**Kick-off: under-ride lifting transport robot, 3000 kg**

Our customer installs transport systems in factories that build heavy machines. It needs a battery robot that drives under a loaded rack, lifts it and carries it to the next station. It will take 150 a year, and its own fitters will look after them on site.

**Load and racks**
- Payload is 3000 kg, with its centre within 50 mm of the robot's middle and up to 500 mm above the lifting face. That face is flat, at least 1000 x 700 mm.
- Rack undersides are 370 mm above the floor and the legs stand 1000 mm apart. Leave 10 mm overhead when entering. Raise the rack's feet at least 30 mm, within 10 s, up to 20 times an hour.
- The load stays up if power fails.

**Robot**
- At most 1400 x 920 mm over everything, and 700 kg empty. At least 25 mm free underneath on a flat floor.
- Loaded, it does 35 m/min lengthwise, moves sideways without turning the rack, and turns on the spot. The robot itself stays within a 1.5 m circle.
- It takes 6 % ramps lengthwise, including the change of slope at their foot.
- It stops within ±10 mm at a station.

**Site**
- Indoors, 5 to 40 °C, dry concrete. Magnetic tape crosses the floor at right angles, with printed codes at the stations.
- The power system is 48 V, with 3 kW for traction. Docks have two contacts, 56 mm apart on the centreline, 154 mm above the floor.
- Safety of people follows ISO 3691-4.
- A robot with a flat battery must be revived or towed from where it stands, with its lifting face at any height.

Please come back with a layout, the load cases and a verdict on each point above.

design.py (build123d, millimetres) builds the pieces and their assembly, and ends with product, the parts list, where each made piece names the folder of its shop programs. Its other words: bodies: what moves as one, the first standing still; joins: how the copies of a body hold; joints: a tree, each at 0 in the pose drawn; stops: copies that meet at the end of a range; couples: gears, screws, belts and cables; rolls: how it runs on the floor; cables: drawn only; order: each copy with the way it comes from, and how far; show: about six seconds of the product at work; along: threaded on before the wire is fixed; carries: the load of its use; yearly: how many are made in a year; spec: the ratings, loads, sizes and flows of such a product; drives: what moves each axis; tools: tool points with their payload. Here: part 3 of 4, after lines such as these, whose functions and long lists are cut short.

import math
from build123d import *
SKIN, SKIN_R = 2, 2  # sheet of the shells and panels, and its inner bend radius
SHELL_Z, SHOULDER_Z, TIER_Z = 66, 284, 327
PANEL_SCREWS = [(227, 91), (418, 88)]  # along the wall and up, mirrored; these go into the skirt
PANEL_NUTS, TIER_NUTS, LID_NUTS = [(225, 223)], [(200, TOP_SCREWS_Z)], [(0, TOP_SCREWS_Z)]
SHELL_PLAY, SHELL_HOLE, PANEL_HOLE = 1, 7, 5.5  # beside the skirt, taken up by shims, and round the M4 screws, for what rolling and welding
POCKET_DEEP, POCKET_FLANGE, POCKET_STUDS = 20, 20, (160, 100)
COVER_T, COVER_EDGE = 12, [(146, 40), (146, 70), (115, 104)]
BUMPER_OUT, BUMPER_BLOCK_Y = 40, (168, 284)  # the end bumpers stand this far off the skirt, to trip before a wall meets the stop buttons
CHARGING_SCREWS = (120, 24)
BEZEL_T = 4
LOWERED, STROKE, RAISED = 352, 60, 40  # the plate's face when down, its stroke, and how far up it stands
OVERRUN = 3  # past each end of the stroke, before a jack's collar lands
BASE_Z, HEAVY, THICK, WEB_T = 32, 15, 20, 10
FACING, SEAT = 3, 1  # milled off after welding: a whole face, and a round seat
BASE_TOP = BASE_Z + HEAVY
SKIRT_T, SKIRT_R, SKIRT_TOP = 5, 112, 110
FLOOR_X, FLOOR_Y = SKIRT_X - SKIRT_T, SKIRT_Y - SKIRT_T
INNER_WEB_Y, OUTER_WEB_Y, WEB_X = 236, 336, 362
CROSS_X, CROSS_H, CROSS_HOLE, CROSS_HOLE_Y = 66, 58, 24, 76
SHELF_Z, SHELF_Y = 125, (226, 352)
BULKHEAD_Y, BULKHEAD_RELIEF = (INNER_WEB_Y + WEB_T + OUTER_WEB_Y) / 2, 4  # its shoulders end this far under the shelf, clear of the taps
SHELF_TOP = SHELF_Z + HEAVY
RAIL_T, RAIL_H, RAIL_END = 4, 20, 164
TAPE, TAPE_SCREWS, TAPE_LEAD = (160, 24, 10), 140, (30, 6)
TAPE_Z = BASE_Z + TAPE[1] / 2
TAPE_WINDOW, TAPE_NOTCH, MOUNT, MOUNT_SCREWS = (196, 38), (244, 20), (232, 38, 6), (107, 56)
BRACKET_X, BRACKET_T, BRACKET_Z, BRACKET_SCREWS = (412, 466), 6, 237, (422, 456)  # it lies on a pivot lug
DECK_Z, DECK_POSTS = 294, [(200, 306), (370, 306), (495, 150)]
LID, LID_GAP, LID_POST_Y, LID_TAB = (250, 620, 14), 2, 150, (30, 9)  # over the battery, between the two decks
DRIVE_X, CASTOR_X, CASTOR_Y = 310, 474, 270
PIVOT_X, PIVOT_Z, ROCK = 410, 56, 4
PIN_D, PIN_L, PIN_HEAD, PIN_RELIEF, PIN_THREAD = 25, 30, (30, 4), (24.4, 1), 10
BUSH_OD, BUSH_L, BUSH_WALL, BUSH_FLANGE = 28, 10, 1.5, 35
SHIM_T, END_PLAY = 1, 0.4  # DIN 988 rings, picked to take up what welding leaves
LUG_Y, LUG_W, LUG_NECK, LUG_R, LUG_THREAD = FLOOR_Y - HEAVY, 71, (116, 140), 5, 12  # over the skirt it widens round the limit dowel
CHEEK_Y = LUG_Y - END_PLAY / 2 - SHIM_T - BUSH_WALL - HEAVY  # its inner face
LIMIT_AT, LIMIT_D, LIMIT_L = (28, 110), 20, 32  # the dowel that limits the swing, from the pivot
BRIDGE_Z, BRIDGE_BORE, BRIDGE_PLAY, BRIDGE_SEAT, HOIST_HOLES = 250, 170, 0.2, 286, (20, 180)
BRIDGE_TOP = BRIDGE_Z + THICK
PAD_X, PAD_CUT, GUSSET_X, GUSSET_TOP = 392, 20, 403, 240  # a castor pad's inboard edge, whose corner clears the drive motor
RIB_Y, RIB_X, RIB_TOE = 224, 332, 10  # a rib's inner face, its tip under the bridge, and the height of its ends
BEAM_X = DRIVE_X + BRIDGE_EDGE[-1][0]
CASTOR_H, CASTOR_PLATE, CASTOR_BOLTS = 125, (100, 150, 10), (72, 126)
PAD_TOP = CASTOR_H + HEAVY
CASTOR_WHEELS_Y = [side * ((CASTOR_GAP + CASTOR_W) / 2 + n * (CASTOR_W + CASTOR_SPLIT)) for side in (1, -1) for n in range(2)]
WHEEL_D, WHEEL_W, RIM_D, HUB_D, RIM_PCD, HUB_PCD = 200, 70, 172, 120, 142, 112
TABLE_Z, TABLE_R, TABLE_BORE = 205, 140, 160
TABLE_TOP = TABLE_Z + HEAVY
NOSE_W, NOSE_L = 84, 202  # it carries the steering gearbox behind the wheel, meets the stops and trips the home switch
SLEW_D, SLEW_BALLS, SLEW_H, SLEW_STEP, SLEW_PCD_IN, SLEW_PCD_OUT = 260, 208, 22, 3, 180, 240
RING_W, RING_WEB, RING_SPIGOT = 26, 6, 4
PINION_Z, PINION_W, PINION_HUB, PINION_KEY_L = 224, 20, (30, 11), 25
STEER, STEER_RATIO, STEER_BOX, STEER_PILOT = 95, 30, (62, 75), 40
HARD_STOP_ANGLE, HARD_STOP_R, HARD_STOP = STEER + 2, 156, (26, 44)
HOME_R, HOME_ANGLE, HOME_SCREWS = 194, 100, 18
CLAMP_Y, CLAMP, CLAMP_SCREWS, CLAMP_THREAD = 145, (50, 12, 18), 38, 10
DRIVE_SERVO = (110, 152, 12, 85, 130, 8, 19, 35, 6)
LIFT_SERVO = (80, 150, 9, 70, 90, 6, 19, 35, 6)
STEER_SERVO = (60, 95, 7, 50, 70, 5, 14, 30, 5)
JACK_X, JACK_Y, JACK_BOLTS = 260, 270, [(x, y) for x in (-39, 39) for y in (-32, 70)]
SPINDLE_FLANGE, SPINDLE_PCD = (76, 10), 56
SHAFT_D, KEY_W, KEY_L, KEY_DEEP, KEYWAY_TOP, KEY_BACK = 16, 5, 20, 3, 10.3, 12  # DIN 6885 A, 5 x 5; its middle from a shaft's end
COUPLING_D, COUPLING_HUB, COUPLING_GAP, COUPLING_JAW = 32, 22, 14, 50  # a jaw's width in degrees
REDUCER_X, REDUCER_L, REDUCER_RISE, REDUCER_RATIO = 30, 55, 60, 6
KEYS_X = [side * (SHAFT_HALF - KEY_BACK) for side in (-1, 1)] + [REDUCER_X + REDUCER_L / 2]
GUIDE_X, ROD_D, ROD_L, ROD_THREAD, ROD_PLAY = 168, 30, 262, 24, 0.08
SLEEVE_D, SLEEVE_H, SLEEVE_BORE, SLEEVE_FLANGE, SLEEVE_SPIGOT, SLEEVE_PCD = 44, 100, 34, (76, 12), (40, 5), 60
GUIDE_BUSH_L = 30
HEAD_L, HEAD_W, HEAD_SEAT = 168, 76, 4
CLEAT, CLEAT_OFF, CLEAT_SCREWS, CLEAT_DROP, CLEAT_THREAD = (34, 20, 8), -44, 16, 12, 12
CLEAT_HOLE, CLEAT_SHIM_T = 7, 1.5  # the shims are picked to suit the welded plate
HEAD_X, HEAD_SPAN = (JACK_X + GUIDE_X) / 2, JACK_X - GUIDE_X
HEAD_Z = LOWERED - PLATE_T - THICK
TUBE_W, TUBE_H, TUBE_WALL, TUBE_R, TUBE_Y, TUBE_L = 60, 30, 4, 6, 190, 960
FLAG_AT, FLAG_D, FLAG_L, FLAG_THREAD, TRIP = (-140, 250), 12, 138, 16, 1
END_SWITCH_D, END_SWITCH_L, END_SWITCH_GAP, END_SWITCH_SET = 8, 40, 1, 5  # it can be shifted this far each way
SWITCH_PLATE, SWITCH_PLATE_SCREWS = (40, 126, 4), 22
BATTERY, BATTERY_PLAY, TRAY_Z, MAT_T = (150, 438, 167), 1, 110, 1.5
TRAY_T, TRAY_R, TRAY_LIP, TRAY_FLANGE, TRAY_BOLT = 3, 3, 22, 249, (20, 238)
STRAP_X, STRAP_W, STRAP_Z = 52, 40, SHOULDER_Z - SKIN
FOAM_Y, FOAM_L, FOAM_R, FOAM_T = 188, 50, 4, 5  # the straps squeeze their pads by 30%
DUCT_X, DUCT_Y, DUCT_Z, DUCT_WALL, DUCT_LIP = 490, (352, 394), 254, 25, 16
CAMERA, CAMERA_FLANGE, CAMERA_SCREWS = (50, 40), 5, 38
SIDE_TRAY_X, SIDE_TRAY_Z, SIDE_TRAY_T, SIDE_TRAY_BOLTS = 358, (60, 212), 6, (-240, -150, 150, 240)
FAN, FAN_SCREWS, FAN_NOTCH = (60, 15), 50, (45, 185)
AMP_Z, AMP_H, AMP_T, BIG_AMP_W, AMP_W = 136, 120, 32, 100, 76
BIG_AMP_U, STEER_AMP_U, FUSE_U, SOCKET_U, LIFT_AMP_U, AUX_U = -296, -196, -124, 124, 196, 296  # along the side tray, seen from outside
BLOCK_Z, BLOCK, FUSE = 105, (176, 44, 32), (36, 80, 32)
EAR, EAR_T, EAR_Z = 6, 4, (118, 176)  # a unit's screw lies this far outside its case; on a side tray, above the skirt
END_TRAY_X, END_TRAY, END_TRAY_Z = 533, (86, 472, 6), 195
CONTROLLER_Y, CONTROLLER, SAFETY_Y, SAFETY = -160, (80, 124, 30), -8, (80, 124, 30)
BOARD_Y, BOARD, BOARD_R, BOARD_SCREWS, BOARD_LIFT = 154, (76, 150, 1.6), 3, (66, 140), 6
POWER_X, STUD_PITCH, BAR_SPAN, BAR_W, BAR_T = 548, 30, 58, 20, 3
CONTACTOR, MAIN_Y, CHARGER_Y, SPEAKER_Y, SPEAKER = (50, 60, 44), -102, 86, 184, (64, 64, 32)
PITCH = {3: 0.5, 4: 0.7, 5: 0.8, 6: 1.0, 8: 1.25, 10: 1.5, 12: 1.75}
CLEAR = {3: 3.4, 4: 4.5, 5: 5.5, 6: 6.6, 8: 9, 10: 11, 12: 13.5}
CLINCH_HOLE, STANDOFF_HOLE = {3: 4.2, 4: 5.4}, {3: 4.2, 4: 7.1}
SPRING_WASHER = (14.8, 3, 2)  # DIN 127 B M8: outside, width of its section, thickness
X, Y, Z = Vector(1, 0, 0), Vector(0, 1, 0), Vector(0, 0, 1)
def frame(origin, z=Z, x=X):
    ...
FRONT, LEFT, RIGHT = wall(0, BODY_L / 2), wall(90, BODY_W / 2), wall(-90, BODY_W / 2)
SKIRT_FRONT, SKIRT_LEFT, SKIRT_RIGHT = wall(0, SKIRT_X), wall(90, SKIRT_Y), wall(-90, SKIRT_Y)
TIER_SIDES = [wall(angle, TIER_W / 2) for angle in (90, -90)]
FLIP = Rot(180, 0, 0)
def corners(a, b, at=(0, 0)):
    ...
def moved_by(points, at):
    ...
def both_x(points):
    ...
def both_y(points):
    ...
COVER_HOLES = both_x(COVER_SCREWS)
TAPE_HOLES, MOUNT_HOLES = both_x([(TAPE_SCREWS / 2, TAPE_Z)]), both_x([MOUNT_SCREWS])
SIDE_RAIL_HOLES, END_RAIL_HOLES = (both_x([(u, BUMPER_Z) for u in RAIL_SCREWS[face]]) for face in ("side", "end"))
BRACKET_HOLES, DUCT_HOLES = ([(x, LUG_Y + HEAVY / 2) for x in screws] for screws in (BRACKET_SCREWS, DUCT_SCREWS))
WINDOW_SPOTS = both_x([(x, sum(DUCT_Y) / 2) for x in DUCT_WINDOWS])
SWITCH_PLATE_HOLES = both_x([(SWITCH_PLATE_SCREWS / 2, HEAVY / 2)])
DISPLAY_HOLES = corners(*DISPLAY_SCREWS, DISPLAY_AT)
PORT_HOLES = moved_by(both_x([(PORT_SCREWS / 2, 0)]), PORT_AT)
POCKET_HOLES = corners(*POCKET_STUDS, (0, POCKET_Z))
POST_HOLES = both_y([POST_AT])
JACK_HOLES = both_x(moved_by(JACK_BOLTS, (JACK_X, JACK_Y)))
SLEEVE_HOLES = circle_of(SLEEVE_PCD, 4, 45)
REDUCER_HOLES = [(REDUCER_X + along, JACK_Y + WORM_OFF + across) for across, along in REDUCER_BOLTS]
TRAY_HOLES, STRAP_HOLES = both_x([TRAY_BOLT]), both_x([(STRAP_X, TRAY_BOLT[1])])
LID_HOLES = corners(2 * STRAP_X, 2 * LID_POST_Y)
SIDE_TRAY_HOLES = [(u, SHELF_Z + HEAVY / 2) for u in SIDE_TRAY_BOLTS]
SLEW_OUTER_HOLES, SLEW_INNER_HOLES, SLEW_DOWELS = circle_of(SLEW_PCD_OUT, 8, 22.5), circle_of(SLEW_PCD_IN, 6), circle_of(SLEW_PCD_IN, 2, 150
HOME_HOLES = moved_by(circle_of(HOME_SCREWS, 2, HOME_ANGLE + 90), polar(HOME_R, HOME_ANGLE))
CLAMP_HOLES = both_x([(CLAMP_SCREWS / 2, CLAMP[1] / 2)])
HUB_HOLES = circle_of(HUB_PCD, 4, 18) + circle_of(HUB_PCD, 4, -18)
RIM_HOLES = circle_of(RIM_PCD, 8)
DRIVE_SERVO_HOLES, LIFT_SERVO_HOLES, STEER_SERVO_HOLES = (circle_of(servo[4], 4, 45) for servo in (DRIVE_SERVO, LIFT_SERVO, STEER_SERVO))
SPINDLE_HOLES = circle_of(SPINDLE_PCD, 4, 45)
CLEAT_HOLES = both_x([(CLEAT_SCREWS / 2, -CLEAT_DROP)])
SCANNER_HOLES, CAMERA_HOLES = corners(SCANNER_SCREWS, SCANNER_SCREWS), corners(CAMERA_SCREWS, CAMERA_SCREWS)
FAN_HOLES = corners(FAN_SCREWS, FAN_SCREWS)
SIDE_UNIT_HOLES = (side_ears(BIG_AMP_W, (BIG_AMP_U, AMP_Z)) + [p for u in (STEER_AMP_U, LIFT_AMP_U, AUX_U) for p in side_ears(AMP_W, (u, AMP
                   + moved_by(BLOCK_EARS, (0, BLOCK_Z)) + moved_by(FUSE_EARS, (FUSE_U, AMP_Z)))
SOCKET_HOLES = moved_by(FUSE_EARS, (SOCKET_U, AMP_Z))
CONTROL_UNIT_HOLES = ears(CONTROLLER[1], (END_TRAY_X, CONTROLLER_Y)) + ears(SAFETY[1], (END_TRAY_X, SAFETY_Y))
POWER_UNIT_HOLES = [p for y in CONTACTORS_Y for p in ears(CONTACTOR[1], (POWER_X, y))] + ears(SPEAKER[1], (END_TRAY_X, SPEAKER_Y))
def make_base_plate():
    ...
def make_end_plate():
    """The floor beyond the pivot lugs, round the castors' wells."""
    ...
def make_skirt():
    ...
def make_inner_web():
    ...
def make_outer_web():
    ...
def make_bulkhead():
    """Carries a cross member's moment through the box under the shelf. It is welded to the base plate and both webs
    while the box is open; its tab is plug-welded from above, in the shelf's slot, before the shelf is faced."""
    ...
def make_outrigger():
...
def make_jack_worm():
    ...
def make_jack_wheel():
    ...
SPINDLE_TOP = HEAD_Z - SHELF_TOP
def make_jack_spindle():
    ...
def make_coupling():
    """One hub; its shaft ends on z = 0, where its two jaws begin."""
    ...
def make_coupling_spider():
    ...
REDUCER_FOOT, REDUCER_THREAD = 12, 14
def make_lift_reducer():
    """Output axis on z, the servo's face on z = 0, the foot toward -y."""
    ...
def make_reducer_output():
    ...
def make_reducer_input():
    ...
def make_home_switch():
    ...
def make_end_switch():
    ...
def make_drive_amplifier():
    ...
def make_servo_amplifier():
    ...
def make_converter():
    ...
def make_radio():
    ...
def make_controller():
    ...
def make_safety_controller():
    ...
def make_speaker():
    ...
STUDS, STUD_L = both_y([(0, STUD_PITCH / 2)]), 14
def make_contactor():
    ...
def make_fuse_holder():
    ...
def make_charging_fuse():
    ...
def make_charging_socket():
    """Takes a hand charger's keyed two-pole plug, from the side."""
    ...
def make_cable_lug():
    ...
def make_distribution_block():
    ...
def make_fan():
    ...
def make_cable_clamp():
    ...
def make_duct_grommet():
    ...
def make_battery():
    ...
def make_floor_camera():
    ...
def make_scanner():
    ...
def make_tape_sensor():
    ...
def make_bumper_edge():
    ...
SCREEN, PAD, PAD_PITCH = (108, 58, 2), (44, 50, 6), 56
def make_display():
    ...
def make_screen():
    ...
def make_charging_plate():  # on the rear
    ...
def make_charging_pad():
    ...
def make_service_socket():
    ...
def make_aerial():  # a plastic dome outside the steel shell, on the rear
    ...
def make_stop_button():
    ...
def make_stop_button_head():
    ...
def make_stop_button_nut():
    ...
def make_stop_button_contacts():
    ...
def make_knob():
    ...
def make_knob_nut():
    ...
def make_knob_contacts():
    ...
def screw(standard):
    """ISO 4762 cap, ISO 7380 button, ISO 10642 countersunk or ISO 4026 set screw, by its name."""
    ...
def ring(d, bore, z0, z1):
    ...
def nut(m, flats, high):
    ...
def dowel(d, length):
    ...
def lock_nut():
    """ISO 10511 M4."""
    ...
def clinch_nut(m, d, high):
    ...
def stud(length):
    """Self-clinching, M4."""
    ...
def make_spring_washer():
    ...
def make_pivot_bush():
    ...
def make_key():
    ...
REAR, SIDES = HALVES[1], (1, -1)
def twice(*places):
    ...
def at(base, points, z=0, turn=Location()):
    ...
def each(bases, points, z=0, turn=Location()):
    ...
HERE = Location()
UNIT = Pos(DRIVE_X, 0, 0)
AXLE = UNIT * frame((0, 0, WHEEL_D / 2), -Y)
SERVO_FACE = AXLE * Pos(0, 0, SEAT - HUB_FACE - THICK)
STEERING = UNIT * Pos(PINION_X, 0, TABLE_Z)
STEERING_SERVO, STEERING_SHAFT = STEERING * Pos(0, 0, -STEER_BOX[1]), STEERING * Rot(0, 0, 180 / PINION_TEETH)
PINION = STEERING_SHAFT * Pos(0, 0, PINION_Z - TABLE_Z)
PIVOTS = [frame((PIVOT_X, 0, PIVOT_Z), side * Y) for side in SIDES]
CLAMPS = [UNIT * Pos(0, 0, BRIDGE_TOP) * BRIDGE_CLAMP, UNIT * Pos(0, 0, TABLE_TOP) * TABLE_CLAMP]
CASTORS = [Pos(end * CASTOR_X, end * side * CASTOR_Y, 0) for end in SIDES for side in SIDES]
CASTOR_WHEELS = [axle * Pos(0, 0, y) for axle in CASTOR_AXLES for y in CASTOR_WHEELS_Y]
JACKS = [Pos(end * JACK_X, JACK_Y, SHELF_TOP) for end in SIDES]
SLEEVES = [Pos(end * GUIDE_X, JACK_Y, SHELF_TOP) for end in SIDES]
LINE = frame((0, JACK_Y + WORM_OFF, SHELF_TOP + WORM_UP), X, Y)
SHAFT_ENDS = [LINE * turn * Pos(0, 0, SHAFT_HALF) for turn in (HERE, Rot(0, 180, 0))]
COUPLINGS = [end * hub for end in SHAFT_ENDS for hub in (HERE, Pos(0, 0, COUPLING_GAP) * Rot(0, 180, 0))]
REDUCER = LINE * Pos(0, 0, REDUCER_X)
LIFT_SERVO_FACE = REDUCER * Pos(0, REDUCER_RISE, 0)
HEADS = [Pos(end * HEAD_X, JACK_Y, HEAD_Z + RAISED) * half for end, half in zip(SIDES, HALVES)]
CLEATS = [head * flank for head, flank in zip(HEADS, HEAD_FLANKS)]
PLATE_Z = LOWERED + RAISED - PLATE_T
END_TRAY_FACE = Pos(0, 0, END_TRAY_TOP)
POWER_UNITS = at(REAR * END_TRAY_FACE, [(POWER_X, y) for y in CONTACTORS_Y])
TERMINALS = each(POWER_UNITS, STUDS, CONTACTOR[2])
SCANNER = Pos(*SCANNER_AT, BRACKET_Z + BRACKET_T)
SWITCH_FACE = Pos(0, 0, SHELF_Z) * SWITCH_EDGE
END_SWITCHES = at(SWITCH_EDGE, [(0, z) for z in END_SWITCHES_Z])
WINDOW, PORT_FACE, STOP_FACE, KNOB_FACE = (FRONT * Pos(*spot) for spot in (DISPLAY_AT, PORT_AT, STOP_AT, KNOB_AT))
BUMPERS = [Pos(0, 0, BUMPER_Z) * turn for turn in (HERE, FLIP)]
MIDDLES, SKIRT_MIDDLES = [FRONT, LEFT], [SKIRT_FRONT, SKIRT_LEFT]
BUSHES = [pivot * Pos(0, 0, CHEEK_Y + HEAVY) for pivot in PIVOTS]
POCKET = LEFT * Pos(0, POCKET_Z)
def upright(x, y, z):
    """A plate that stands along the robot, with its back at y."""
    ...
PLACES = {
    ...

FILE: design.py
    "Bulkhead": twice(*[frame((end * CROSS_X - THICK / 2, BULKHEAD_Y, BASE_TOP), X, Y) for end in SIDES]),
    "Outrigger": twice(*[frame((WEB_X, side * (INNER_WEB_Y + FLOOR_Y) / 2, BASE_TOP), X, Y) for side in SIDES]),
    "Shelf": twice(Pos(0, 0, SHELF_Z)),
    "Pivot lug": twice(*[upright(PIVOT_X, back, PIVOT_Z) for back in (FLOOR_Y, -LUG_Y)]),
    "Pivot pin": twice(*[pivot * Pos(0, 0, FLOOR_Y) for pivot in PIVOTS]),
    "Shim ring": twice(*[bush * Pos(0, 0, BUSH_WALL + END_PLAY / 2) for bush in BUSHES]),
    # rockers and castors
    "Rocker bridge": twice(UNIT * Pos(0, 0, BRIDGE_Z)),
    "Rocker beam": twice(frame((BEAM_X, 0, 0), X, Y)),
    "Rocker rib": twice(*[upright(0, back, 0) for back in (RIB_Y + HEAVY, -RIB_Y)]),
    "Rocker gusset": twice(frame((GUSSET_X, 0, 0), X, Y), frame((GUSSET_X + HEAVY, 0, 0), -X, -Y)),
    "Rocker cheek": twice(*[upright(PIVOT_X, back, PIVOT_Z) for back in (CHEEK_Y + HEAVY, -CHEEK_Y)]),
    "Steering stop": twice(*[UNIT * Rot(0, 0, 180 + side * HARD_STOP_ANGLE) * upright(HARD_STOP_R, back, BRIDGE_Z) for side, back in zip(SIDES, (NOSE_W / 2 + THICK, -NOSE_W / 2))]),
    "Castor pad": twice(Pos(CASTOR_X, CASTOR_Y, CASTOR_H), Pos(CASTOR_X, -CASTOR_Y, PAD_TOP) * FLIP),
    "Pivot bush": twice(*BUSHES),
    "Limit dowel": twice(*[Pos(LIMIT_AT[0], 0, LIMIT_AT[1]) * pivot * Pos(0, 0, CHEEK_Y) for pivot in PIVOTS]),
    "Castor plate": CASTORS,
    "Castor fork": CASTORS,
    "Castor wheel": CASTOR_WHEELS,
    "Castor tyre": CASTOR_WHEELS,
    "Castor bolt": each(CASTORS, corners(*CASTOR_BOLTS), CASTOR_H - CASTOR_PLATE[2], FLIP),
    "Ring gear": twice(UNIT * Pos(0, 0, BRIDGE_Z + SEAT - RING_W)),
    "Slewing outer ring": twice(UNIT * Pos(0, 0, TABLE_TOP)),
    "Bridge screw": twice(*at(UNIT, SLEW_OUTER_HOLES, BRIDGE_TOP - 9)),
    "Home switch": twice(UNIT * Rot(0, 0, HOME_ANGLE) * Pos(HOME_R, 0, BRIDGE_Z)),
    "Home switch screw": twice(*at(UNIT, HOME_HOLES, BRIDGE_TOP - 5)),
    "Cable clamp": twice(*CLAMPS),
    "Clamp screw": twice(*each(CLAMPS, CLAMP_HOLES, CLAMP[2] - 5)),
    # drive units
    "Turntable": twice(UNIT * Pos(0, 0, TABLE_Z)),
    "Wheel bracket": twice(SERVO_FACE),
    "Slewing inner ring": twice(UNIT * Pos(0, 0, TABLE_TOP)),
    "Slewing dowel": twice(*at(UNIT, SLEW_DOWELS, TABLE_TOP - 10)),
    "Slewing screw": twice(*at(UNIT, SLEW_INNER_HOLES, TABLE_TOP + SLEW_H - 9)),
    "Hub carrier": twice(AXLE),
    "Hub drum": twice(AXLE),
    "Hub sun": twice(AXLE),
    "Hub screw": twice(*at(SERVO_FACE, HUB_HOLES, 9, FLIP)),
    "Drive motor": twice(SERVO_FACE),
    "Drive rotor": twice(SERVO_FACE),
    "Drive motor screw": twice(*at(SERVO_FACE, DRIVE_SERVO_HOLES, -DRIVE_SERVO[2], FLIP)),
    "Wheel rim": twice(AXLE),
    "Tyre": twice(AXLE),
    "Rim screw": twice(*at(AXLE, RIM_HOLES, WHEEL_W / 2 - 9)),
    "Steering gearbox": twice(STEERING),
    "Steering output": twice(STEERING_SHAFT),
    "Steering sun": twice(STEERING),
    "Steering gearbox screw": twice(*at(STEERING, STEER_SERVO_HOLES, HEAVY)),
    "Steering motor": twice(STEERING_SERVO),
    "Steering rotor": twice(STEERING_SERVO),
    "Steering motor screw": twice(*at(STEERING_SERVO, STEER_SERVO_HOLES, -STEER_SERVO[2], FLIP)),
    "Pinion": twice(PINION),
    "Pinion washer": twice(PINION * Pos(0, 0, PINION_W)),
    "Pinion screw": twice(PINION * Pos(0, 0, PINION_W + 1.5)),
    # lift
    "Jack housing": twice(*JACKS),
    "Jack worm": twice(*[jack * WORM for jack in JACKS]),
    "Jack worm wheel": twice(*JACKS),
    "Jack spindle": twice(*[jack * Pos(0, 0, RAISED) for jack in JACKS]),
    "Jack bolt": twice(*at(HERE, JACK_HOLES, SHELF_TOP + JACK_FOOT)),
    "Line shaft": twice(LINE),
    "Key": twice(*[LINE * frame((0, SHAFT_D / 2 - KEY_DEEP, x), Y, Z) for x in KEYS_X]),
    "Coupling": twice(*COUPLINGS),
    "Coupling spider": twice(*SHAFT_ENDS),
    "Set screw": twice(*[hub * frame((0, COUPLING_D / 2, -KEY_BACK), Y, Z) for hub in COUPLINGS]),
    "Lift reducer": twice(REDUCER),
    "Reducer output": twice(REDUCER),
    "Reducer input": twice(LIFT_SERVO_FACE),
    "Reducer bolt": twice(*at(HERE, REDUCER_HOLES, SHELF_TOP + REDUCER_FOOT)),
    "Lift motor": twice(LIFT_SERVO_FACE),
    "Lift rotor": twice(LIFT_SERVO_FACE),
    "Lift motor screw": twice(*at(LIFT_SERVO_FACE, LIFT_SERVO_HOLES, -LIFT_SERVO[2], FLIP)),
    "Guide sleeve": twice(*SLEEVES),
    "Guide bush": twice(*[sleeve * Pos(0, 0, z) for sleeve in SLEEVES for z in (-SLEEVE_SPIGOT[1], SLEEVE_H - GUIDE_BUSH_L - 1)]),
    "Sleeve screw": twice(*each(SLEEVES, SLEEVE_HOLES, SLEEVE_FLANGE[1])),
    "Switch plate": twice(SWITCH_FACE),
    "Switch plate screw": twice(*at(SWITCH_FACE, SWITCH_PLATE_HOLES, SWITCH_PLATE[2])),
    "End switch": twice(*END_SWITCHES),
    "Switch nut": twice(*[switch * side for switch in END_SWITCHES for side in (Pos(0, 0, SWITCH_PLATE[2]), FLIP)]),
    "Switch flag": twice(Pos(*FLAG_AT, HEAD_Z + RAISED)),
    "Flag screw": twice(Pos(*FLAG_AT, HEAD_Z + RAISED + THICK)),
    "Guide rod": twice(*each(HEADS, [(-HEAD_SPAN / 2, 0)], HEAD_SEAT)),
    "Rod screw": twice(*each(HEADS, [(-HEAD_SPAN / 2, 0)], THICK)),
    "Lift head": twice(*HEADS),
    "Spindle screw": twice(*each(HEADS, moved_by(SPINDLE_HOLES, (HEAD_SPAN / 2, 0)), THICK)),
    "Lift plate": [Pos(0, 0, PLATE_Z)],
    "Long tube": twice(Pos(0, TUBE_Y, PLATE_Z - TUBE_H / 2)),
    "Cross tube": twice(Pos(JACK_X, 0, PLATE_Z - TUBE_H / 2) * Rot(0, 0, 90)),

    "Plate cleat": twice(*[cleat * Pos(0, 0, CLEAT_SHIM_T) for cleat in CLEATS]),
    "Cleat shim": twice(*CLEATS),
    "Plate screw": twice(*each(CLEATS, CLEAT_HOLES, CLEAT_SHIM_T + CLEAT[2])),
    # battery and trays
    "Battery tray": [Pos(0, 0, TRAY_Z)],
    "Battery tray screw": at(HERE, both_y(TRAY_HOLES), SHELF_TOP + TRAY_T),
    "Floor camera": [Pos(0, 0, TRAY_Z - TRAY_T)],
    "Camera screw": at(HERE, CAMERA_HOLES, TRAY_Z - TRAY_T - CAMERA_FLANGE, FLIP),
    "Battery mat": [Pos(0, 0, TRAY_Z)],
    "Battery": [Pos(0, 0, TRAY_Z + MAT_T)],
    "Battery strap": twice(Pos(STRAP_X, 0, SHELF_TOP + TRAY_T)),
    "Battery pad": twice(*at(HERE, both_y([(STRAP_X, FOAM_Y)]), STRAP_Z - FOAM_T)),
    "Lid standoff": twice(*at(HERE, both_y([(STRAP_X, LID_POST_Y)]), STRAP_Z)),
    "Strap screw": at(HERE, both_y(STRAP_HOLES), SHELF_TOP + 2 * TRAY_T),
    "Battery lid": [Pos(0, 0, DECK_Z)],
    "Lid nut": each(TIER_SIDES, LID_NUTS, -SKIN, FLIP),
    "Lid screw": at(HERE, LID_HOLES, DECK_Z + SKIN),
    "Side tray": twice(SHELF_EDGE),
    "Side tray screw": twice(*at(SHELF_EDGE, SIDE_TRAY_HOLES, SIDE_TRAY_T)),
    "Drive amplifier": twice(SHELF_EDGE * Pos(BIG_AMP_U, AMP_Z, SIDE_TRAY_T)),
    "Servo amplifier": twice(*at(SHELF_EDGE, [(STEER_AMP_U, AMP_Z), (LIFT_AMP_U, AMP_Z)], SIDE_TRAY_T)),
    "Converter": [REAR * SHELF_EDGE * Pos(AUX_U, AMP_Z, SIDE_TRAY_T)],
    "Radio": [SHELF_EDGE * Pos(AUX_U, AMP_Z, SIDE_TRAY_T)],
    "Distribution block": twice(SHELF_EDGE * Pos(0, BLOCK_Z, SIDE_TRAY_T)),
    "Fuse holder": [REAR * SHELF_EDGE * Pos(FUSE_U, AMP_Z, SIDE_TRAY_T)],
    "Charging fuse": [SHELF_EDGE * Pos(FUSE_U, AMP_Z, SIDE_TRAY_T)],
    "Side unit screw": twice(*at(SHELF_EDGE, SIDE_UNIT_HOLES, SIDE_TRAY_T + EAR_T)),
    "Charging socket": [SHELF_EDGE * Pos(SOCKET_U, AMP_Z, SIDE_TRAY_T)],
    "Socket screw": at(SHELF_EDGE, SOCKET_HOLES, SIDE_TRAY_T + EAR_T),
    "Cable duct": twice(Pos(0, 0, DUCT_Z)),
    "Duct grommet": twice(*at(HERE, WINDOW_SPOTS, DUCT_Z)),
    "Duct screw": twice(*at(HERE, both_x(DUCT_HOLES), DUCT_Z + SKIN)),
    "Tray post": twice(*at(HERE, POST_HOLES, BASE_TOP)),
    "Post foot screw": twice(*at(HERE, POST_HOLES, BASE_Z, FLIP)),
    "Post head screw": twice(*at(END_TRAY_FACE, POST_HOLES)),
    "Control tray": [Pos(0, 0, END_TRAY_Z)],
    "Power tray": [REAR * Pos(0, 0, END_TRAY_Z)],
    "Controller": [END_TRAY_FACE * Pos(END_TRAY_X, CONTROLLER_Y)],
    "Safety controller": [END_TRAY_FACE * Pos(END_TRAY_X, SAFETY_Y)],
    "Board standoff": at(HERE, BOARD_POSTS, END_TRAY_Z),
    "Sensor board": [END_TRAY_FACE * Pos(END_TRAY_X, BOARD_Y, BOARD_LIFT)],
    "Board screw": at(END_TRAY_FACE, BOARD_POSTS, BOARD_LIFT + BOARD[2]),
    "Contactor": POWER_UNITS,
    "Speaker": [REAR * END_TRAY_FACE * Pos(END_TRAY_X, SPEAKER_Y)],
    "End unit screw": at(END_TRAY_FACE, CONTROL_UNIT_HOLES, EAR_T) + at(REAR * END_TRAY_FACE, POWER_UNIT_HOLES, EAR_T),
    "Bus bar": [TERMINALS[1] * Pos(0, -BAR_SPAN / 2)],
    "Cable lug": [TERMINALS[k] * Rot(0, 0, turn) for k, turn in ((0, -90), (3, 90), (5, 90), (4, -90))],
    "Spring washer": [terminal * Pos(0, 0, BAR_T) for terminal in TERMINALS],
    "Terminal nut": [terminal * Pos(0, 0, BAR_T + SPRING_WASHER[2]) for terminal in TERMINALS],
    # sensors and bumpers
    "Scanner bracket": twice(Pos(0, 0, BRACKET_Z)),
    "Bracket screw": twice(*at(HERE, BRACKET_HOLES, BRACKET_Z + BRACKET_T)),
    "Scanner": twice(SCANNER),
    "Scanner screw": twice(*at(SCANNER, SCANNER_HOLES, -BRACKET_T, FLIP)),
    "Sensor mount": twice(*each(SKIRT_MIDDLES, [(0, 0)], -SKIRT_T - MOUNT[2])),
    "Mount screw": twice(*each(SKIRT_MIDDLES, MOUNT_HOLES)),
    "Tape sensor": twice(*each(SKIRT_MIDDLES, [(0, TAPE_Z)], -SKIRT_T)),
    "Tape sensor screw": twice(*each(SKIRT_MIDDLES, TAPE_HOLES, TAPE[2] - SKIRT_T - 4)),
    "Bumper rail": twice(*BUMPERS),
    "Bumper block": twice(*BUMPERS),
    "Rail screw": twice(*at(SKIRT_LEFT, SIDE_RAIL_HOLES, RAIL_T)),
    "Rail end screw": twice(*at(SKIRT_FRONT, END_RAIL_HOLES, BUMPER_OUT + RAIL_T)),
    "Bumper edge": twice(*BUMPERS),
    # shells and what they carry
    "Shell shim": twice(*at(SKIRT_LEFT, COVER_HOLES + both_x(PANEL_SCREWS))),
    "Shell wall": twice(HERE),
    "Shell shoulder": twice(Pos(0, 0, SHOULDER_Z - SKIN)),
    "Shell tier": twice(HERE),
    "Clinch nut": twice(*at(LEFT, [(-u, z) for u, z in PANEL_NUTS], -SKIN, FLIP), *at(RIGHT, PANEL_NUTS, -SKIN, FLIP),
                        *at(TIER_SIDES[0], [(-u, z) for u, z in TIER_NUTS], -SKIN, FLIP), *at(TIER_SIDES[1], TIER_NUTS, -SKIN, FLIP)),
    "Bezel nut": twice(*at(FRONT, DISPLAY_HOLES + PORT_HOLES, -SKIN, FLIP)),
    "Deck standoff": twice(*at(HERE, both_y(DECK_POSTS), SHOULDER_Z - SKIN)),
    "Stop button": twice(STOP_FACE),
    "Stop button head": twice(STOP_FACE),
    "Stop button nut": twice(STOP_FACE),
    "Stop button contacts": twice(STOP_FACE),
    "Knob": twice(KNOB_FACE),
    "Knob nut": twice(KNOB_FACE),
    "Knob contacts": twice(KNOB_FACE),
    "Display": [WINDOW],
    "Screen": [WINDOW * Pos(0, 0, BEZEL_T - SCREEN[2])],
    "Charging frame": [REAR * WINDOW],
    "Charging plate": [REAR * WINDOW * Pos(0, 0, BUMPER_OUT)],
    "Plus pad": [REAR * WINDOW * Pos(-PAD_PITCH / 2, 0, BUMPER_OUT + BEZEL_T / 2)],
    "Minus pad": [REAR * WINDOW * Pos(PAD_PITCH / 2, 0, BUMPER_OUT + BEZEL_T / 2)],
    "Charging screw": at(REAR * WINDOW, corners(*CHARGING_SCREWS), BUMPER_OUT + BEZEL_T),
    "Service socket": [PORT_FACE],
    "Aerial": [REAR * PORT_FACE],
    "Bezel screw": twice(*at(FRONT, DISPLAY_HOLES + PORT_HOLES, BEZEL_T)),
    "Sensor cover": twice(*MIDDLES),
    "Cover screw": twice(*each(MIDDLES, COVER_HOLES, COVER_T)),
    "Deck": twice(Pos(0, 0, DECK_Z)),
    "Deck screw": twice(*at(HERE, both_y(DECK_POSTS), DECK_Z + SKIN)),
    "Side panel": twice(LEFT),
    "Vent pocket": twice(POCKET),
    "Pocket stud": twice(*at(LEFT, POCKET_HOLES, SKIN, FLIP)),
    "Pocket nut": twice(*at(LEFT, POCKET_HOLES, -SKIN, FLIP)),
    "Fan stud": twice(*at(POCKET, FAN_HOLES, SKIN - POCKET_DEEP, FLIP)),
    "Fan": twice(POCKET * Pos(0, 0, -POCKET_DEEP) * FLIP),
    "Fan nut": twice(*at(POCKET, FAN_HOLES, -POCKET_DEEP - FAN[1], FLIP)),
    "Panel screw": twice(*at(LEFT, both_x(PANEL_SCREWS + PANEL_NUTS), SKIN), *at(TIER_SIDES[0], both_x(TIER_NUTS) + LID_NUTS, SKIN)),
}

# Screws of class 10.9 or 8.8. Each is set with medium-strength threadlocker, which is not drawn
SCREWS = {
    "Clamp screw": "ISO4762 M4x20", "Castor bolt": "ISO4762 M10x25", "Bridge screw": "ISO4762 M8x35", "Home switch screw": "ISO4762 M4x25",
    "Slewing screw": "ISO4762 M8x25", "Hub screw": "ISO4762 M8x25", "Drive motor screw": "ISO4762 M8x25", "Rim screw": "ISO4762 M8x45",
    "Steering gearbox screw": "ISO10642 M5x25", "Steering motor screw": "ISO4762 M5x16", "Pinion screw": "ISO7380 M6x16",
    "Jack bolt": "ISO4762 M10x30", "Set screw": "ISO4026 M5x6", "Reducer bolt": "ISO4762 M8x25", "Lift motor screw": "ISO4762 M6x20", "Sleeve screw": "ISO4762 M6x25",
    "Rod screw": "ISO10642 M12x35", "Spindle screw": "ISO10642 M8x30", "Plate screw": "ISO7380 M6x20",
    "Battery tray screw": "ISO4762 M6x16", "Camera screw": "ISO7380 M3x8", "Strap screw": "ISO4762 M6x16", "Lid screw": "ISO7380 M4x8",
    "Side tray screw": "ISO4762 M6x16", "Side unit screw": "ISO7380 M4x10", "Socket screw": "ISO7380 M4x10", "Duct screw": "ISO7380 M4x10",
    "Switch plate screw": "ISO4762 M5x12", "Flag screw": "ISO10642 M6x30",
    "Post foot screw": "ISO10642 M6x25", "Post head screw": "ISO10642 M6x16", "Board screw": "ISO7380 M3x8", "End unit screw": "ISO7380 M4x10",
    "Bracket screw": "ISO4762 M6x16", "Scanner screw": "ISO7380 M4x12", "Mount screw": "ISO10642 M4x12", "Tape sensor screw": "ISO7380 M4x12", "Rail screw": "ISO10642 M4x10", "Rail end screw": "ISO10642 M5x50",
    "Bezel screw": "ISO7380 M3x8", "Charging screw": "ISO7380 M3x10", "Cover screw": "ISO7380 M4x20", "Deck screw": "ISO7380 M4x8", "Panel screw": "ISO7380 M4x8",
}


def placed(name, piece=None):
    piece = screw(SCREWS[name]) if piece is None else piece
    return [place * piece for place in PLACES[name]]


if __name__ == "__main__":
    assembly = Compound(children=[
        *placed("Base plate", make_base_plate()),  # Base plate
        *placed("End plate", make_end_plate()),  # End plate
        *placed("Skirt", make_skirt()),  # Skirt
        *placed("Inner web", make_inner_web()),  # Inner web
        *placed("Outer web", make_outer_web()),  # Outer web
        *placed("Cross member", make_cross_member()),  # Cross member
        *placed("Bulkhead", make_bulkhead()),  # Bulkhead
        *placed("Outrigger", make_outrigger()),  # Outrigger
        *placed("Shelf", make_shelf()),  # Shelf
        *placed("Pivot lug", make_pivot_lug()),  # Pivot lug
        *placed("Pivot bush", make_pivot_bush()),  # Pivot bush
        *placed("Shim ring", ring(BUSH_FLANGE, PIN_D + 0.06, 0, SHIM_T)),  # Shim ring
        *placed("Rocker bridge", make_rocker_bridge()),  # Rocker bridge
        *placed("Rocker beam", make_rocker_beam()),  # Rocker beam
        *placed("Rocker rib", make_rocker_rib()),  # Rocker rib
        *placed("Rocker gusset", make_rocker_gusset()),  # Rocker gusset
        *placed("Rocker cheek", make_rocker_cheek()),  # Rocker cheek
        *placed("Steering stop", make_steering_stop()),  # Steering stop
        *placed("Castor pad", make_castor_pad()),  # Castor pad
        *placed("Pivot pin", make_pivot_pin()),  # Pivot pin
        *placed("Limit dowel", dowel(LIMIT_D, LIMIT_L)),  # Limit dowel
        *placed("Castor plate", make_castor_plate()),  # Castor plate
        *placed("Castor fork", make_castor_fork()),  # Castor fork
        *placed("Castor wheel", make_castor_wheel()),  # Castor wheel
        *placed("Castor tyre", make_castor_tyre()),  # Castor tyre
        *placed("Castor bolt"),  # Castor bolt
        *placed("Ring gear", make_ring_gear()),  # Ring gear
        *placed("Slewing outer ring", make_slewing_outer()),  # Slewing outer ring
        *placed("Bridge screw"),  # Bridge screw
        *placed("Home switch", make_home_switch()),  # Home switch
        *placed("Home switch screw"),  # Home switch screw
        *placed("Cable clamp", make_cable_clamp()),  # Cable clamp
        *placed("Clamp screw"),  # Clamp screw
        *placed("Turntable", make_turntable()),  # Turntable
        *placed("Wheel bracket", make_wheel_bracket()),  # Wheel bracket
        *placed("Slewing inner ring", make_slewing_inner()),  # Slewing inner ring
        *placed("Slewing dowel", dowel(6, 20)),  # Slewing dowel
        *placed("Slewing screw"),  # Slewing screw
        *placed("Hub carrier", make_hub_carrier()),  # Hub carrier
        *placed("Hub drum", make_hub_drum()),  # Hub drum
        *placed("Hub sun", make_hub_sun()),  # Hub sun
        *placed("Hub screw"),  # Hub screw
        *placed("Drive motor", make_drive_motor()),  # Drive motor
        *placed("Drive rotor", make_drive_rotor()),  # Drive rotor
        *placed("Drive motor screw"),  # Drive motor screw
        *placed("Wheel rim", make_wheel_rim()),  # Wheel rim
        *placed("Tyre", make_tyre()),  # Tyre
        *placed("Rim screw"),  # Rim screw
        *placed("Steering gearbox", make_steering_gearbox()),  # Steering gearbox
        *placed("Steering output", make_steering_output()),  # Steering output
        *placed("Steering sun", make_steering_sun()),  # Steering sun
        *placed("Steering gearbox screw"),  # Steering gearbox screw
        *placed("Steering motor", make_steering_motor()),  # Steering motor
        *placed("Steering rotor", make_steering_rotor()),  # Steering rotor
        *placed("Steering motor screw"),  # Steering motor screw
        *placed("Pinion", make_pinion()),  # Pinion
        *placed("Pinion washer", ring(25, 6.4, 0, 1.5)),  # Pinion washer
        *placed("Pinion screw"),  # Pinion screw
        *placed("Jack housing", make_jack_housing()),  # Jack housing
        *placed("Jack worm", make_jack_worm()),  # Jack worm
        *placed("Jack worm wheel", make_jack_wheel()),  # Jack worm wheel
        *placed("Jack spindle", make_jack_spindle()),  # Jack spindle
        *placed("Jack bolt"),  # Jack bolt
        *placed("Line shaft", make_line_shaft()),  # Line shaft
        *placed("Key", make_key()),  # Key
        *placed("Coupling", make_coupling()),  # Coupling
        *placed("Coupling spider", make_coupling_spider()),  # Coupling spider
        *placed("Set screw"),  # Set screw
        *placed("Lift reducer", make_lift_reducer()),  # Lift reducer
        *placed("Reducer output", make_reducer_output()),  # Reducer output
        *placed("Reducer input", make_reducer_input()),  # Reducer input
        *placed("Reducer bolt"),  # Reducer bolt
        *placed("Lift motor", make_lift_motor()),  # Lift motor
        *placed("Lift rotor", make_lift_rotor()),  # Lift rotor
        *placed("Lift motor screw"),  # Lift motor screw
        *placed("Guide sleeve", make_guide_sleeve()),  # Guide sleeve
        *placed("Guide bush", ring(SLEEVE_BORE, ROD_D, 0, GUIDE_BUSH_L)),  # Guide bush
        *placed("Sleeve screw"),  # Sleeve screw
        *placed("Switch plate", make_switch_plate()),  # Switch plate
        *placed("Switch plate screw"),  # Switch plate screw
        *placed("End switch", make_end_switch()),  # End switch
        *placed("Switch nut", nut(END_SWITCH_D, 13, 4)),  # Switch nut
        *placed("Switch flag", make_switch_flag()),  # Switch flag
        *placed("Flag screw"),  # Flag screw
        *placed("Guide rod", make_guide_rod()),  # Guide rod
        *placed("Rod screw"),  # Rod screw
        *placed("Lift head", make_lift_head()),  # Lift head
        *placed("Spindle screw"),  # Spindle screw
        *placed("Lift plate", make_lift_plate()),  # Lift plate
        *placed("Long tube", make_long_tube()),  # Long tube
        *placed("Cross tube", make_cross_tube()),  # Cross tube
        *placed("Plate cleat", make_plate_cleat()),  # Plate cleat
        *placed("Cleat shim", make_cleat_shim()),  # Cleat shim
        *placed("Plate screw"),  # Plate screw
        *placed("Battery tray", make_battery_tray()),  # Battery tray
        *placed("Battery tray screw"),  # Battery tray screw
        *placed("Floor camera", make_floor_camera()),  # Floor camera
        *placed("Camera screw"),  # Camera screw
        *placed("Battery mat", make_battery_mat()),  # Battery mat
        *placed("Battery", make_battery()),  # Battery
        *placed("Battery strap", make_battery_strap()),  # Battery strap
        *placed("Battery pad", make_battery_pad()),  # Battery pad
        *placed("Lid standoff", ring(STANDOFF_HOLE[4], 4, 0, DECK_Z - STRAP_Z)),  # Lid standoff
        *placed("Strap screw"),  # Strap screw
        *placed("Battery lid", make_battery_lid()),  # Battery lid
        *placed("Lid nut", clinch_nut(4, 7.9, 2)),  # Lid nut
        *placed("Lid screw"),  # Lid screw
        *placed("Side tray", make_side_tray()),  # Side tray
        *placed("Side tray screw"),  # Side tray screw
        *placed("Drive amplifier", make_drive_amplifier()),  # Drive amplifier
        *placed("Servo amplifier", make_servo_amplifier()),  # Servo amplifier
        *placed("Converter", make_converter()),  # Converter
        *placed("Radio", make_radio()),  # Radio
        *placed("Distribution block", make_distribution_block()),  # Distribution block
        *placed("Side unit screw"),  # Side unit screw
        *placed("Tray post", make_tray_post()),  # Tray post
        *placed("Post foot screw"),  # Post foot screw
        *placed("Post head screw"),  # Post head screw
        *placed("Control tray", make_control_tray()),  # Control tray
        *placed("Power tray", make_power_tray()),  # Power tray
        *placed("Controller", make_controller()),  # Controller
        *placed("Safety controller", make_safety_controller()),  # Safety controller
        *placed("Board standoff", ring(STANDOFF_HOLE[3], 3, 0, END_TRAY[2] + BOARD_LIFT)),  # Board standoff
        *placed("Sensor board", make_sensor_board()),  # Sensor board
        *placed("Board screw"),  # Board screw
        *placed("Fuse holder", make_fuse_holder()),  # Fuse holder
        *placed("Charging fuse", make_charging_fuse()),  # Charging fuse
        *placed("Charging socket", make_charging_socket()),  # Charging socket
        *placed("Socket screw"),  # Socket screw
        *placed("Cable duct", make_cable_duct()),  # Cable duct
        *placed("Duct grommet", make_duct_grommet()),  # Duct grommet
        *placed("Duct screw"),  # Duct screw
        *placed("Contactor", make_contactor()),  # Contactor
        *placed("Speaker", make_speaker()),  # Speaker
        *placed("End unit screw"),  # End unit screw
        *placed("Bus bar", make_bus_bar()),  # Bus bar
        *placed("Cable lug", make_cable_lug()),  # Cable lug
        *placed("Spring washer", make_spring_washer()),  # Spring washer
        *placed("Terminal nut", nut(8, 13, 6.8)),  # Terminal nut
        *placed("Scanner bracket", make_scanner_bracket()),  # Scanner bracket
        *placed("Bracket screw"),  # Bracket screw
        *placed("Scanner", make_scanner()),  # Scanner
        *placed("Scanner screw"),  # Scanner screw
        *placed("Sensor mount", make_sensor_mount()),  # Sensor mount
        *placed("Mount screw"),  # Mount screw
        *placed("Tape sensor", make_tape_sensor()),  # Tape sensor
        *placed("Tape sensor screw"),  # Tape sensor screw
        *placed("Bumper rail", make_bumper_rail()),  # Bumper rail
        *placed("Bumper block", make_bumper_block()),  # Bumper block
        *placed("Rail screw"),  # Rail screw
        *placed("Rail end screw"),  # Rail end screw
        *placed("Bumper edge", make_bumper_edge()),  # Bumper edge
        *placed("Shell shim", ring(12, CLEAR[4], 0, SHELL_PLAY)),  # Shell shim
        *placed("Shell wall", make_shell_wall()),  # Shell wall
        *placed("Shell shoulder", make_shell_shoulder()),  # Shell shoulder
        *placed("Shell tier", make_shell_tier()),  # Shell tier
        *placed("Clinch nut", clinch_nut(4, 7.9, 2)),  # Clinch nut
        *placed("Bezel nut", clinch_nut(3, 6.3, 1.5)),  # Bezel nut
        *placed("Deck standoff", ring(STANDOFF_HOLE[4], 4, 0, DECK_Z - SHOULDER_Z + SKIN)),  # Deck standoff
        *placed("Stop button", make_stop_button()),  # Stop button
        *placed("Stop button head", make_stop_button_head()),  # Stop button head
        *placed("Stop button nut", make_stop_button_nut()),  # Stop button nut
        *placed("Stop button contacts", make_stop_button_contacts()),  # Stop button contacts
        *placed("Knob", make_knob()),  # Knob
        *placed("Knob nut", make_knob_nut()),  # Knob nut
        *placed("Knob contacts", make_knob_contacts()),  # Knob contacts
        *placed("Display", make_display()),  # Display
        *placed("Screen", make_screen()),  # Screen
        *placed("Charging frame", make_charging_frame()),  # Charging frame
        *placed("Charging plate", make_charging_plate()),  # Charging plate
        *placed("Charging screw"),  # Charging screw
        *placed("Plus pad", make_charging_pad()),  # Plus pad
        *placed("Minus pad", make_charging_pad()),  # Minus pad
        *placed("Service socket", make_service_socket()),  # Service socket
        *placed("Aerial", make_aerial()),  # Aerial
        *placed("Bezel screw"),  # Bezel screw
        *placed("Sensor cover", make_sensor_cover()),  # Sensor cover
        *placed("Cover screw"),  # Cover screw
        *placed("Deck", make_deck()),  # Deck
        *placed("Deck screw"),  # Deck screw
        *placed("Side panel", make_side_panel()),  # Side panel
        *placed("Vent pocket", make_vent_pocket()),  # Vent pocket
        *placed("Pocket stud", stud(10)),  # Pocket stud
        *placed("Pocket nut", lock_nut()),  # Pocket nut
        *placed("Fan stud", stud(25)),  # Fan stud
        *placed("Fan", make_fan()),  # Fan
        *placed("Fan nut", lock_nut()),  # Fan nut
        *placed("Panel screw"),  # Panel screw
    ])


# ================================================================ the product
def copies(*names, part=0, of=1):
    """The names of these pieces' copies; with part and of, the front (0) or rear (1) half of them, or one quarter."""
    return [f"{name}-{n + 1}" for name in names for count in [len(PLACES[name]) // of] for n in range(part * count, (part + 1) * count)]


def half(k, *names):
    return copies(*names, part=k, of=2)


def place_of(copy):
    name, _, number = copy.rpartition("-")
    return PLACES[name][int(number) - 1]


def numbers(vector):
    return [round(v, 3) + 0 for v in vector]


def point(place, local=(0, 0, 0)):
    return numbers((place * Pos(*local)).position)


def heading(place, way=Z):
    return numbers((place * Pos(*way)).position - place.position)


def tapped(m, points, z0, z1, male=False, pitch=None):
    return [{"male": male, "d": m, "pitch": pitch or PITCH[m], "from": numbers((x, y, z0)), "to": numbers((x, y, z1))} for x, y in points]


def bought(name, material, finish, grams, threads=None):
    return {"bought": name, "material": material, "finish": finish, "grams": grams, **({"threads": threads} if threads else {})}


S355, S235, DC01, C45, CRMO = "structural steel S355", "mild steel S235", "steel DC01", "steel C45", "alloy steel 42CrMo4"
AL_SHEET, AL_PLATE = "aluminium 5052-H32", "aluminium 6061-T6"
LIME, GREY, BLACK, FRAME, BLACKENED = "#a6f00e paint", "#414a51 paint", "#17191a paint", "#2e3236 paint", "blackened steel"
MADE = {
    **dict.fromkeys(("Base plate", "End plate", "Inner web", "Outer web", "Cross member", "Bulkhead", "Outrigger", "Shelf", "Pivot lug"), (S355, FRAME)),
    **dict.fromkeys(("Rocker bridge", "Rocker beam", "Rocker rib", "Rocker gusset", "Rocker cheek", "Steering stop", "Castor pad", "Turntable", "Wheel bracket"), (S355, "#7d858c paint")),
    **dict.fromkeys(("Shell wall", "Shell shoulder", "Shell tier"), (DC01, LIME)),
    **dict.fromkeys(("Side tray", "Control tray", "Power tray", "Bumper rail"), (AL_SHEET, "aluminium")),
    "Skirt": (S235, FRAME), "Pivot pin": (CRMO, "ground steel"), "Ring gear": (CRMO, BLACKENED), "Pinion": (CRMO, BLACKENED),
    "Line shaft": (C45, BLACKENED), "Guide sleeve": (S355, BLACKENED), "Guide rod": ("hardened shaft steel", BLACKENED), "Lift head": (S355, BLACKENED),
    "Lift plate": (S355, "#686b66 paint"), "Plate cleat": (S355, BLACK), "Long tube": (S235, BLACK), "Cross tube": (S235, BLACK),
    "Cleat shim": (DC01, "zinc steel"), "Deck": (DC01, BLACK), "Battery lid": (DC01, BLACK),
    "Side panel": (DC01, GREY), "Vent pocket": (DC01, "#23292e paint"), "Sensor cover": (AL_PLATE, "#4b525a paint"), "Sensor mount": (AL_PLATE, BLACK),
    "Scanner bracket": (S235, "zinc steel"), "Battery tray": (S235, "zinc steel"), "Battery strap": (S235, "zinc steel"),
    "Battery mat": ("rubber EPDM", "black rubber"), "Battery pad": ("foam", "#2b2d2f rubber"),
    "Switch plate": (S235, "zinc steel"), "Switch flag": ("free-cutting steel 11SMnPb30", "zinc steel"), "Cable duct": (DC01, "#9aa0a6 paint"),
    "Bumper block": (AL_PLATE, BLACK), "Charging frame": (AL_PLATE, BLACK),
    "Tray post": (AL_PLATE, "aluminium"), "Bus bar": ("copper", "tin"), "Sensor board": ("FR4", "green"),
}

DRIVE_MOTOR = "servo motor 48 V 1.5 kW, 4.8 N m at 3000 rpm, 110 flange, with spring brake of 2.5 to 3.3 N m and safety encoder"
STEER_MOTOR = "servo motor 48 V 400 W, 1.27 N m at 3000 rpm, 60 flange, with multi-turn absolute safety encoder"
LIFT_MOTOR = "servo motor 48 V 750 W, 2.39 N m at 3000 rpm, 80 flange, with spring brake and multi-turn absolute safety encoder"
HUB = "planetary wheel hub gearbox 45:1, 260 N m rated and 450 N m at peak, 12 kN, with taper roller bearings and lip seal"
STEER_GEARBOX = "planetary gearbox 30:1, 62 frame, 40 N m rated and 60 N m at peak, with taper roller bearings for 3.2 kN on the shaft"
LIFT_REDUCER = "helical reducer 6:1, 40 N m, keyed hollow shaft 16"
JACK = "worm gear jack 20 kN, gearbox 6:1 and lead screw Tr30 x 6, stroke 66, with centring spigot 48, thrust bearings, seals and stop collar"
JAW_COUPLING = "flexible jaw coupling 32 x 58, keyed bores 16, 16 N m, with polyurethane spider"
SLEWING = "sealed four-point ball slewing ring 160 x 260 x 25, static 140 kN"
WHEEL = "drive wheel 200 x 70, NDI polyurethane 95 Shore A on a steel rim, 1200 kg"
CASTOR = "swivel castor with twin split wheels, four of 100 x 25 NDI polyurethane on their own ball bearings, 125 high, 1200 kg"
STOP = "emergency stop button 22 mm, 40 mm head, twist release, 2 NC"
KNOB = "rotary on and reset switch for a 22 mm hole, pale grip, 60 V 2 A"
DISPLAY_UNIT, CHARGING = "touch display 4.3 inch, 24 V 3 W", "charging contact plate, 2 poles, 60 V 40 A, with an auxiliary outlet fused at 8 A"
MIDDLE = [(0, 0)]
BOUGHT = {
    "Drive motor": bought(DRIVE_MOTOR, "aluminium", "black paint", 5200),
    "Drive rotor": bought(DRIVE_MOTOR, "steel", "bright steel", 1600),
    "Steering motor": bought(STEER_MOTOR, "aluminium", "black paint", 1000),
    "Steering rotor": bought(STEER_MOTOR, "steel", "bright steel", 300),
    "Lift motor": bought(LIFT_MOTOR, "aluminium", "black paint", 2600),
    "Lift rotor": bought(LIFT_MOTOR, "steel", "bright steel", 900),
    "Hub carrier": bought(HUB, "steel", "black paint", 3700, tapped(8, HUB_HOLES, *HUB_FLANGE)),
    "Hub drum": bought(HUB, "steel", "black paint", 3500, tapped(8, RIM_HOLES, *DRUM_FLANGE[::-1])),
    "Hub sun": bought(HUB, "steel", "ground steel", 600),
    "Wheel rim": bought(WHEEL, "steel", "black paint", 4100),
    "Tyre": bought(WHEEL, "polyurethane", "#e0591c plastic", 680),
    "Slewing outer ring": bought(SLEWING, "bearing steel", "ground steel", 3000, tapped(8, SLEW_OUTER_HOLES, SLEW_STEP + SLEW_H, SLEW_STEP)),
    "Slewing inner ring": bought(SLEWING, "bearing steel", "ground steel", 2400),
    "Steering gearbox": bought(STEER_GEARBOX, "steel", "#9aa0a6 paint", 1000, tapped(5, STEER_SERVO_HOLES, 0, -STEER_THREAD) + tapped(5, STEER_SERVO_HOLES, -STEER_BOX[1], STEER_THREAD - STEER_BOX[1])),
    "Steering output": bought(STEER_GEARBOX, "steel", "ground steel", 310, tapped(6, MIDDLE, STEER_SHAFT_END, STEER_SHAFT_END - 18)),
    "Steering sun": bought(STEER_GEARBOX, "steel", "ground steel", 210),
    "Castor plate": bought(CASTOR, "steel", "zinc steel", 1380),
    "Castor fork": bought(CASTOR, "steel", "zinc steel", 1050),
    "Castor wheel": bought(CASTOR, "cast iron", "black paint", 635),
    "Castor tyre": bought(CASTOR, "polyurethane", "#e0591c plastic", 98),
    "Jack housing": bought(JACK, "cast iron", "#2f5d9b paint", 3900),
    "Jack worm": bought(JACK, "steel", "ground steel", 330),
    "Jack worm wheel": bought(JACK, "bronze", "bronze", 630),
    "Jack spindle": bought(JACK, "steel", BLACKENED, 1650, tapped(8, SPINDLE_HOLES, SPINDLE_TOP, SPINDLE_TOP - SPINDLE_FLANGE[1])),
    "Lift reducer": bought(LIFT_REDUCER, "aluminium", "#2f5d9b paint", 1900, tapped(6, moved_by(LIFT_SERVO_HOLES, (0, REDUCER_RISE)), 0, REDUCER_THREAD)),
    "Reducer output": bought(LIFT_REDUCER, "steel", "ground steel", 720),
    "Reducer input": bought(LIFT_REDUCER, "steel", "ground steel", 440),
    "Coupling": bought(JAW_COUPLING, "steel", BLACKENED, 115, [{"male": False, "d": 5, "pitch": PITCH[5], "from": [0, COUPLING_D / 2, -KEY_BACK], "to": [0, KEYWAY_TOP, -KEY_BACK]}]),
    "Coupling spider": bought(JAW_COUPLING, "polyurethane", "#b3261e plastic", 6),
    "Pivot bush": bought("flanged composite bush 25 x 28 x 11.5, flange 35", "mild steel strip with sintered bronze and PTFE lining", "tin-plated steel", 15),

    "Shim ring": bought("shim ring 25 x 35 x 1, steel, DIN 988", "steel strip, cold rolled", "steel", 3.7),
    "Shell shim": bought("self-adhesive shim washer 4.5 x 12 x 1, stainless steel", "stainless steel", "steel", 0.8),
    "Spring washer": bought("spring lock washer M8, DIN 127 B, 8.1 x 14.8 x 2", "zinc steel", "zinc steel", 1.6),
    "Guide bush": bought("wrapped composite bush 30 x 34 x 30", "mild steel strip with sintered bronze and PTFE lining", "tin-plated steel", 45),
    "Key": bought("parallel key DIN6885 A 5 x 5 x 20, steel C45", "steel C45", "bright steel", 4),
    "Pinion washer": bought("large or penny washer M6, 25 x 1.5, zinc steel", "steel", "zinc steel", 5),
    "Home switch": bought("inductive proximity switch 24 V, range 5 mm", "pbt", "#d9a514 plastic", 25, tapped(4, both_y([(0, HOME_SCREWS / 2)]), 0, -12)),
    "End switch": bought("inductive proximity switch M8 x 1, 24 V, range 2 mm", "brass", "nickel", 12, tapped(END_SWITCH_D, MIDDLE, END_SWITCH_L - END_SWITCH_TIP, -END_SWITCH_TIP, True, 1)),
    "Battery": bought("lithium battery 48 V 60 Ah, 125 A and 250 A for 10 s, with protection board, thermistors and isolator", "steel", "#27476e paint", 24000),
    "Drive amplifier": bought("servo amplifier 48 V 40 A, 120 A peak, CAN, with soft start, safe torque off, safe encoder link and brake output", "aluminium", "#24272a paint", 700),
    "Servo amplifier": bought("servo amplifier 48 V 20 A, 60 A peak, CAN, with soft start, safe torque off, safe encoder link and brake output", "aluminium", "#24272a paint", 450),
    "Converter": bought("DC converter 48 V to 24 V 10 A, with two fused inputs decoupled by diodes", "aluminium", "aluminium", 450),
    "Radio": bought("Wi-Fi client with aerial socket, 24 V over Ethernet", "aluminium", "#c9cdd1 paint", 300),
    "Aerial": bought("panel-mount Wi-Fi aerial 2.4 and 5 GHz, in a plastic dome", "abs", "black plastic", 35),
    "Distribution block": bought("fused distribution block, 2 poles, 60 V 200 A", "pa6", "grey plastic", 420),
    "Fan": bought("axial fan 60 x 60 x 15, 24 V 2 W", "pbt", "black plastic", 45),
    "Controller": bought("navigation and motion controller with inertial sensor and Ethernet switch, 24 V 20 W", "aluminium", "#24272a paint", 480),
    "Safety controller": bought("safety controller, two channels, with speed and position monitoring and brake outputs, 24 V 6 W", "pc", "#e8c51a plastic", 300),
    "Speaker": bought("voice and warning speaker, 24 V 5 W", "abs", "black plastic", 140),
    "Contactor": bought("DC contactor 60 V 200 A, with mirror contact, coil 24 V 4 W", "pbt", "black plastic", 330, tapped(8, STUDS, CONTACTOR[2], CONTACTOR[2] + STUD_L, True)),
    "Fuse holder": bought("pull-out fuse holder with slow fuse, 58 V 125 A", "pbt", "#8f2019 plastic", 180),
    "Charging fuse": bought("pull-out fuse holder with fuse, 58 V 50 A", "pbt", "black plastic", 170),
    "Charging socket": bought("keyed charging socket, 2 poles, 60 V 50 A, with shrouded contacts", "pc", "#27476e plastic", 90),
    "Duct grommet": bought("oval open grommet for an 86 x 22 hole in 2 mm sheet", "rubber EPDM", "black rubber", 5),
    "Cable clamp": bought("split cable clamp block, six ways", "pa6", "black plastic", 9),
    "Cable lug": bought("tubular cable lug M8", "copper", "tin", 18),
    "Floor camera": bought("floor code camera with ring light, 24 V 4 W", "aluminium", "black paint", 170),
    "Scanner": bought("laser scanner 270 degrees, field to 3 m, 24 V 4 W", "pc", "black plastic", 190, tapped(4, SCANNER_HOLES, 0, 10)),
    "Tape sensor": bought("magnetic tape sensor, 16 points, 24 V, CAN", "abs", "black plastic", 90),
    "Bumper edge": bought("self-adhesive safety switching edge 26 x 17, made to length", "rubber EPDM", "#26282a rubber", 245),
    "Display": bought(DISPLAY_UNIT, "abs", "#2a2e31 plastic", 150),
    "Screen": bought(DISPLAY_UNIT, "glass", "#7f9fc0 plastic", 30),
    "Charging plate": bought(CHARGING, "pa6", "black plastic", 130),
    **dict.fromkeys(("Plus pad", "Minus pad"), bought(CHARGING, "copper", "copper", 115)),
    "Service socket": bought("panel service socket, RJ45, USB and 24 V inlet, with status lamp", "abs", "black plastic", 35),
    "Stop button": bought(STOP, "pa6", "black plastic", 14, tapped(22, MIDDLE, -13, -0.5, True, 1.5)),
    "Stop button head": bought(STOP, "pa6", "red plastic", 14),
    "Stop button nut": bought(STOP, "pa6", "grey plastic", 4, tapped(22, MIDDLE, -8, -SKIN, False, 1.5)),
    "Stop button contacts": bought(STOP, "pa6", "grey plastic", 28),
    "Knob": bought(KNOB, "pa6", "#e6ead9 plastic", 19, tapped(22, MIDDLE, -SKIN, -16, True, 1.5)),
    "Knob nut": bought(KNOB, "pa6", "grey plastic", 3, tapped(22, MIDDLE, -SKIN, -7, False, 1.5)),
    "Knob contacts": bought(KNOB, "pa6", "grey plastic", 20),
    "Limit dowel": {"bought": "ISO2338 20x32"}, "Slewing dowel": {"bought": "ISO2338 6x20"},
    "Clinch nut": {"bought": "CLINCH M4"}, "Lid nut": {"bought": "CLINCH M4"}, "Bezel nut": {"bought": "CLINCH M3"},
    "Deck standoff": {"bought": "STANDOFF M4x12"}, "Lid standoff": {"bought": "STANDOFF M4x12"}, "Board standoff": {"bought": "STANDOFF M3x12"},
    "Pocket stud": {"bought": "STUD M4x10", "finish": GREY}, "Fan stud": {"bought": "STUD M4x25", "finish": MADE["Vent pocket"][1]},
    "Pocket nut": {"bought": "ISO10511 M4"}, "Fan nut": {"bought": "ISO10511 M4"}, "Terminal nut": {"bought": "ISO4032 M8"}, "Switch nut": {"bought": "ISO4035 M8x1"},
    **{name: {"bought": standard, "finish": "zinc steel"} for name, standard in SCREWS.items()},
}

# ---------------------------------------------------------------- what moves as one, and how
ENDS, FLANKS = ("front", "rear"), ("left", "right")
CORNERS = ("front left", "front right", "rear right", "rear left")
CASTOR_HINGES = [[f"{corner} castor", *[f"{corner} castor {n + 1}" for n in range(1, len(CASTOR_WHEELS_Y))]] for corner in CORNERS]
JACK_CORNERS = ("front left", "rear left", "rear right", "front right")
BODIES = {"chassis": ["Base plate-1"],
          "plate": copies("Lift plate", "Long tube", "Cross tube", "Plate cleat", "Cleat shim", "Plate screw", "Lift head", "Guide rod", "Rod screw", "Spindle screw", "Jack spindle",
                          "Switch flag", "Flag screw")}
LIFT_RANGE = [-RAISED - OVERRUN, STROKE - RAISED + OVERRUN]
JOINTS = [{"name": "lift", "type": "slide", "on": "chassis", "moves": "plate", "at": [0, 0, PLATE_Z], "axis": [0, 0, 1], "range": LIFT_RANGE}]
COUPLES, DRIVES = [], []
STOPS = [{"joint": "lift", "at": end, "between": ["Jack spindle-1", "Jack housing-1"]} for end in LIFT_RANGE]
ON_BRIDGE, ON_TABLE = 0, 1


def clamp(k, where):
    return copies("Cable clamp", "Clamp screw", part=2 * k + where, of=4)


def hinge(name, on, parts, place, axis, **more):
    BODIES[name] = parts
    JOINTS.append({"name": name, "type": "hinge", "on": on, "moves": name, "at": point(place), "axis": numbers(axis), **more})


def geared(follows, drive, ratio, between):
    COUPLES.append({"follows": follows, "drive": drive, "ratio": ratio, "between": between, "unit": True})
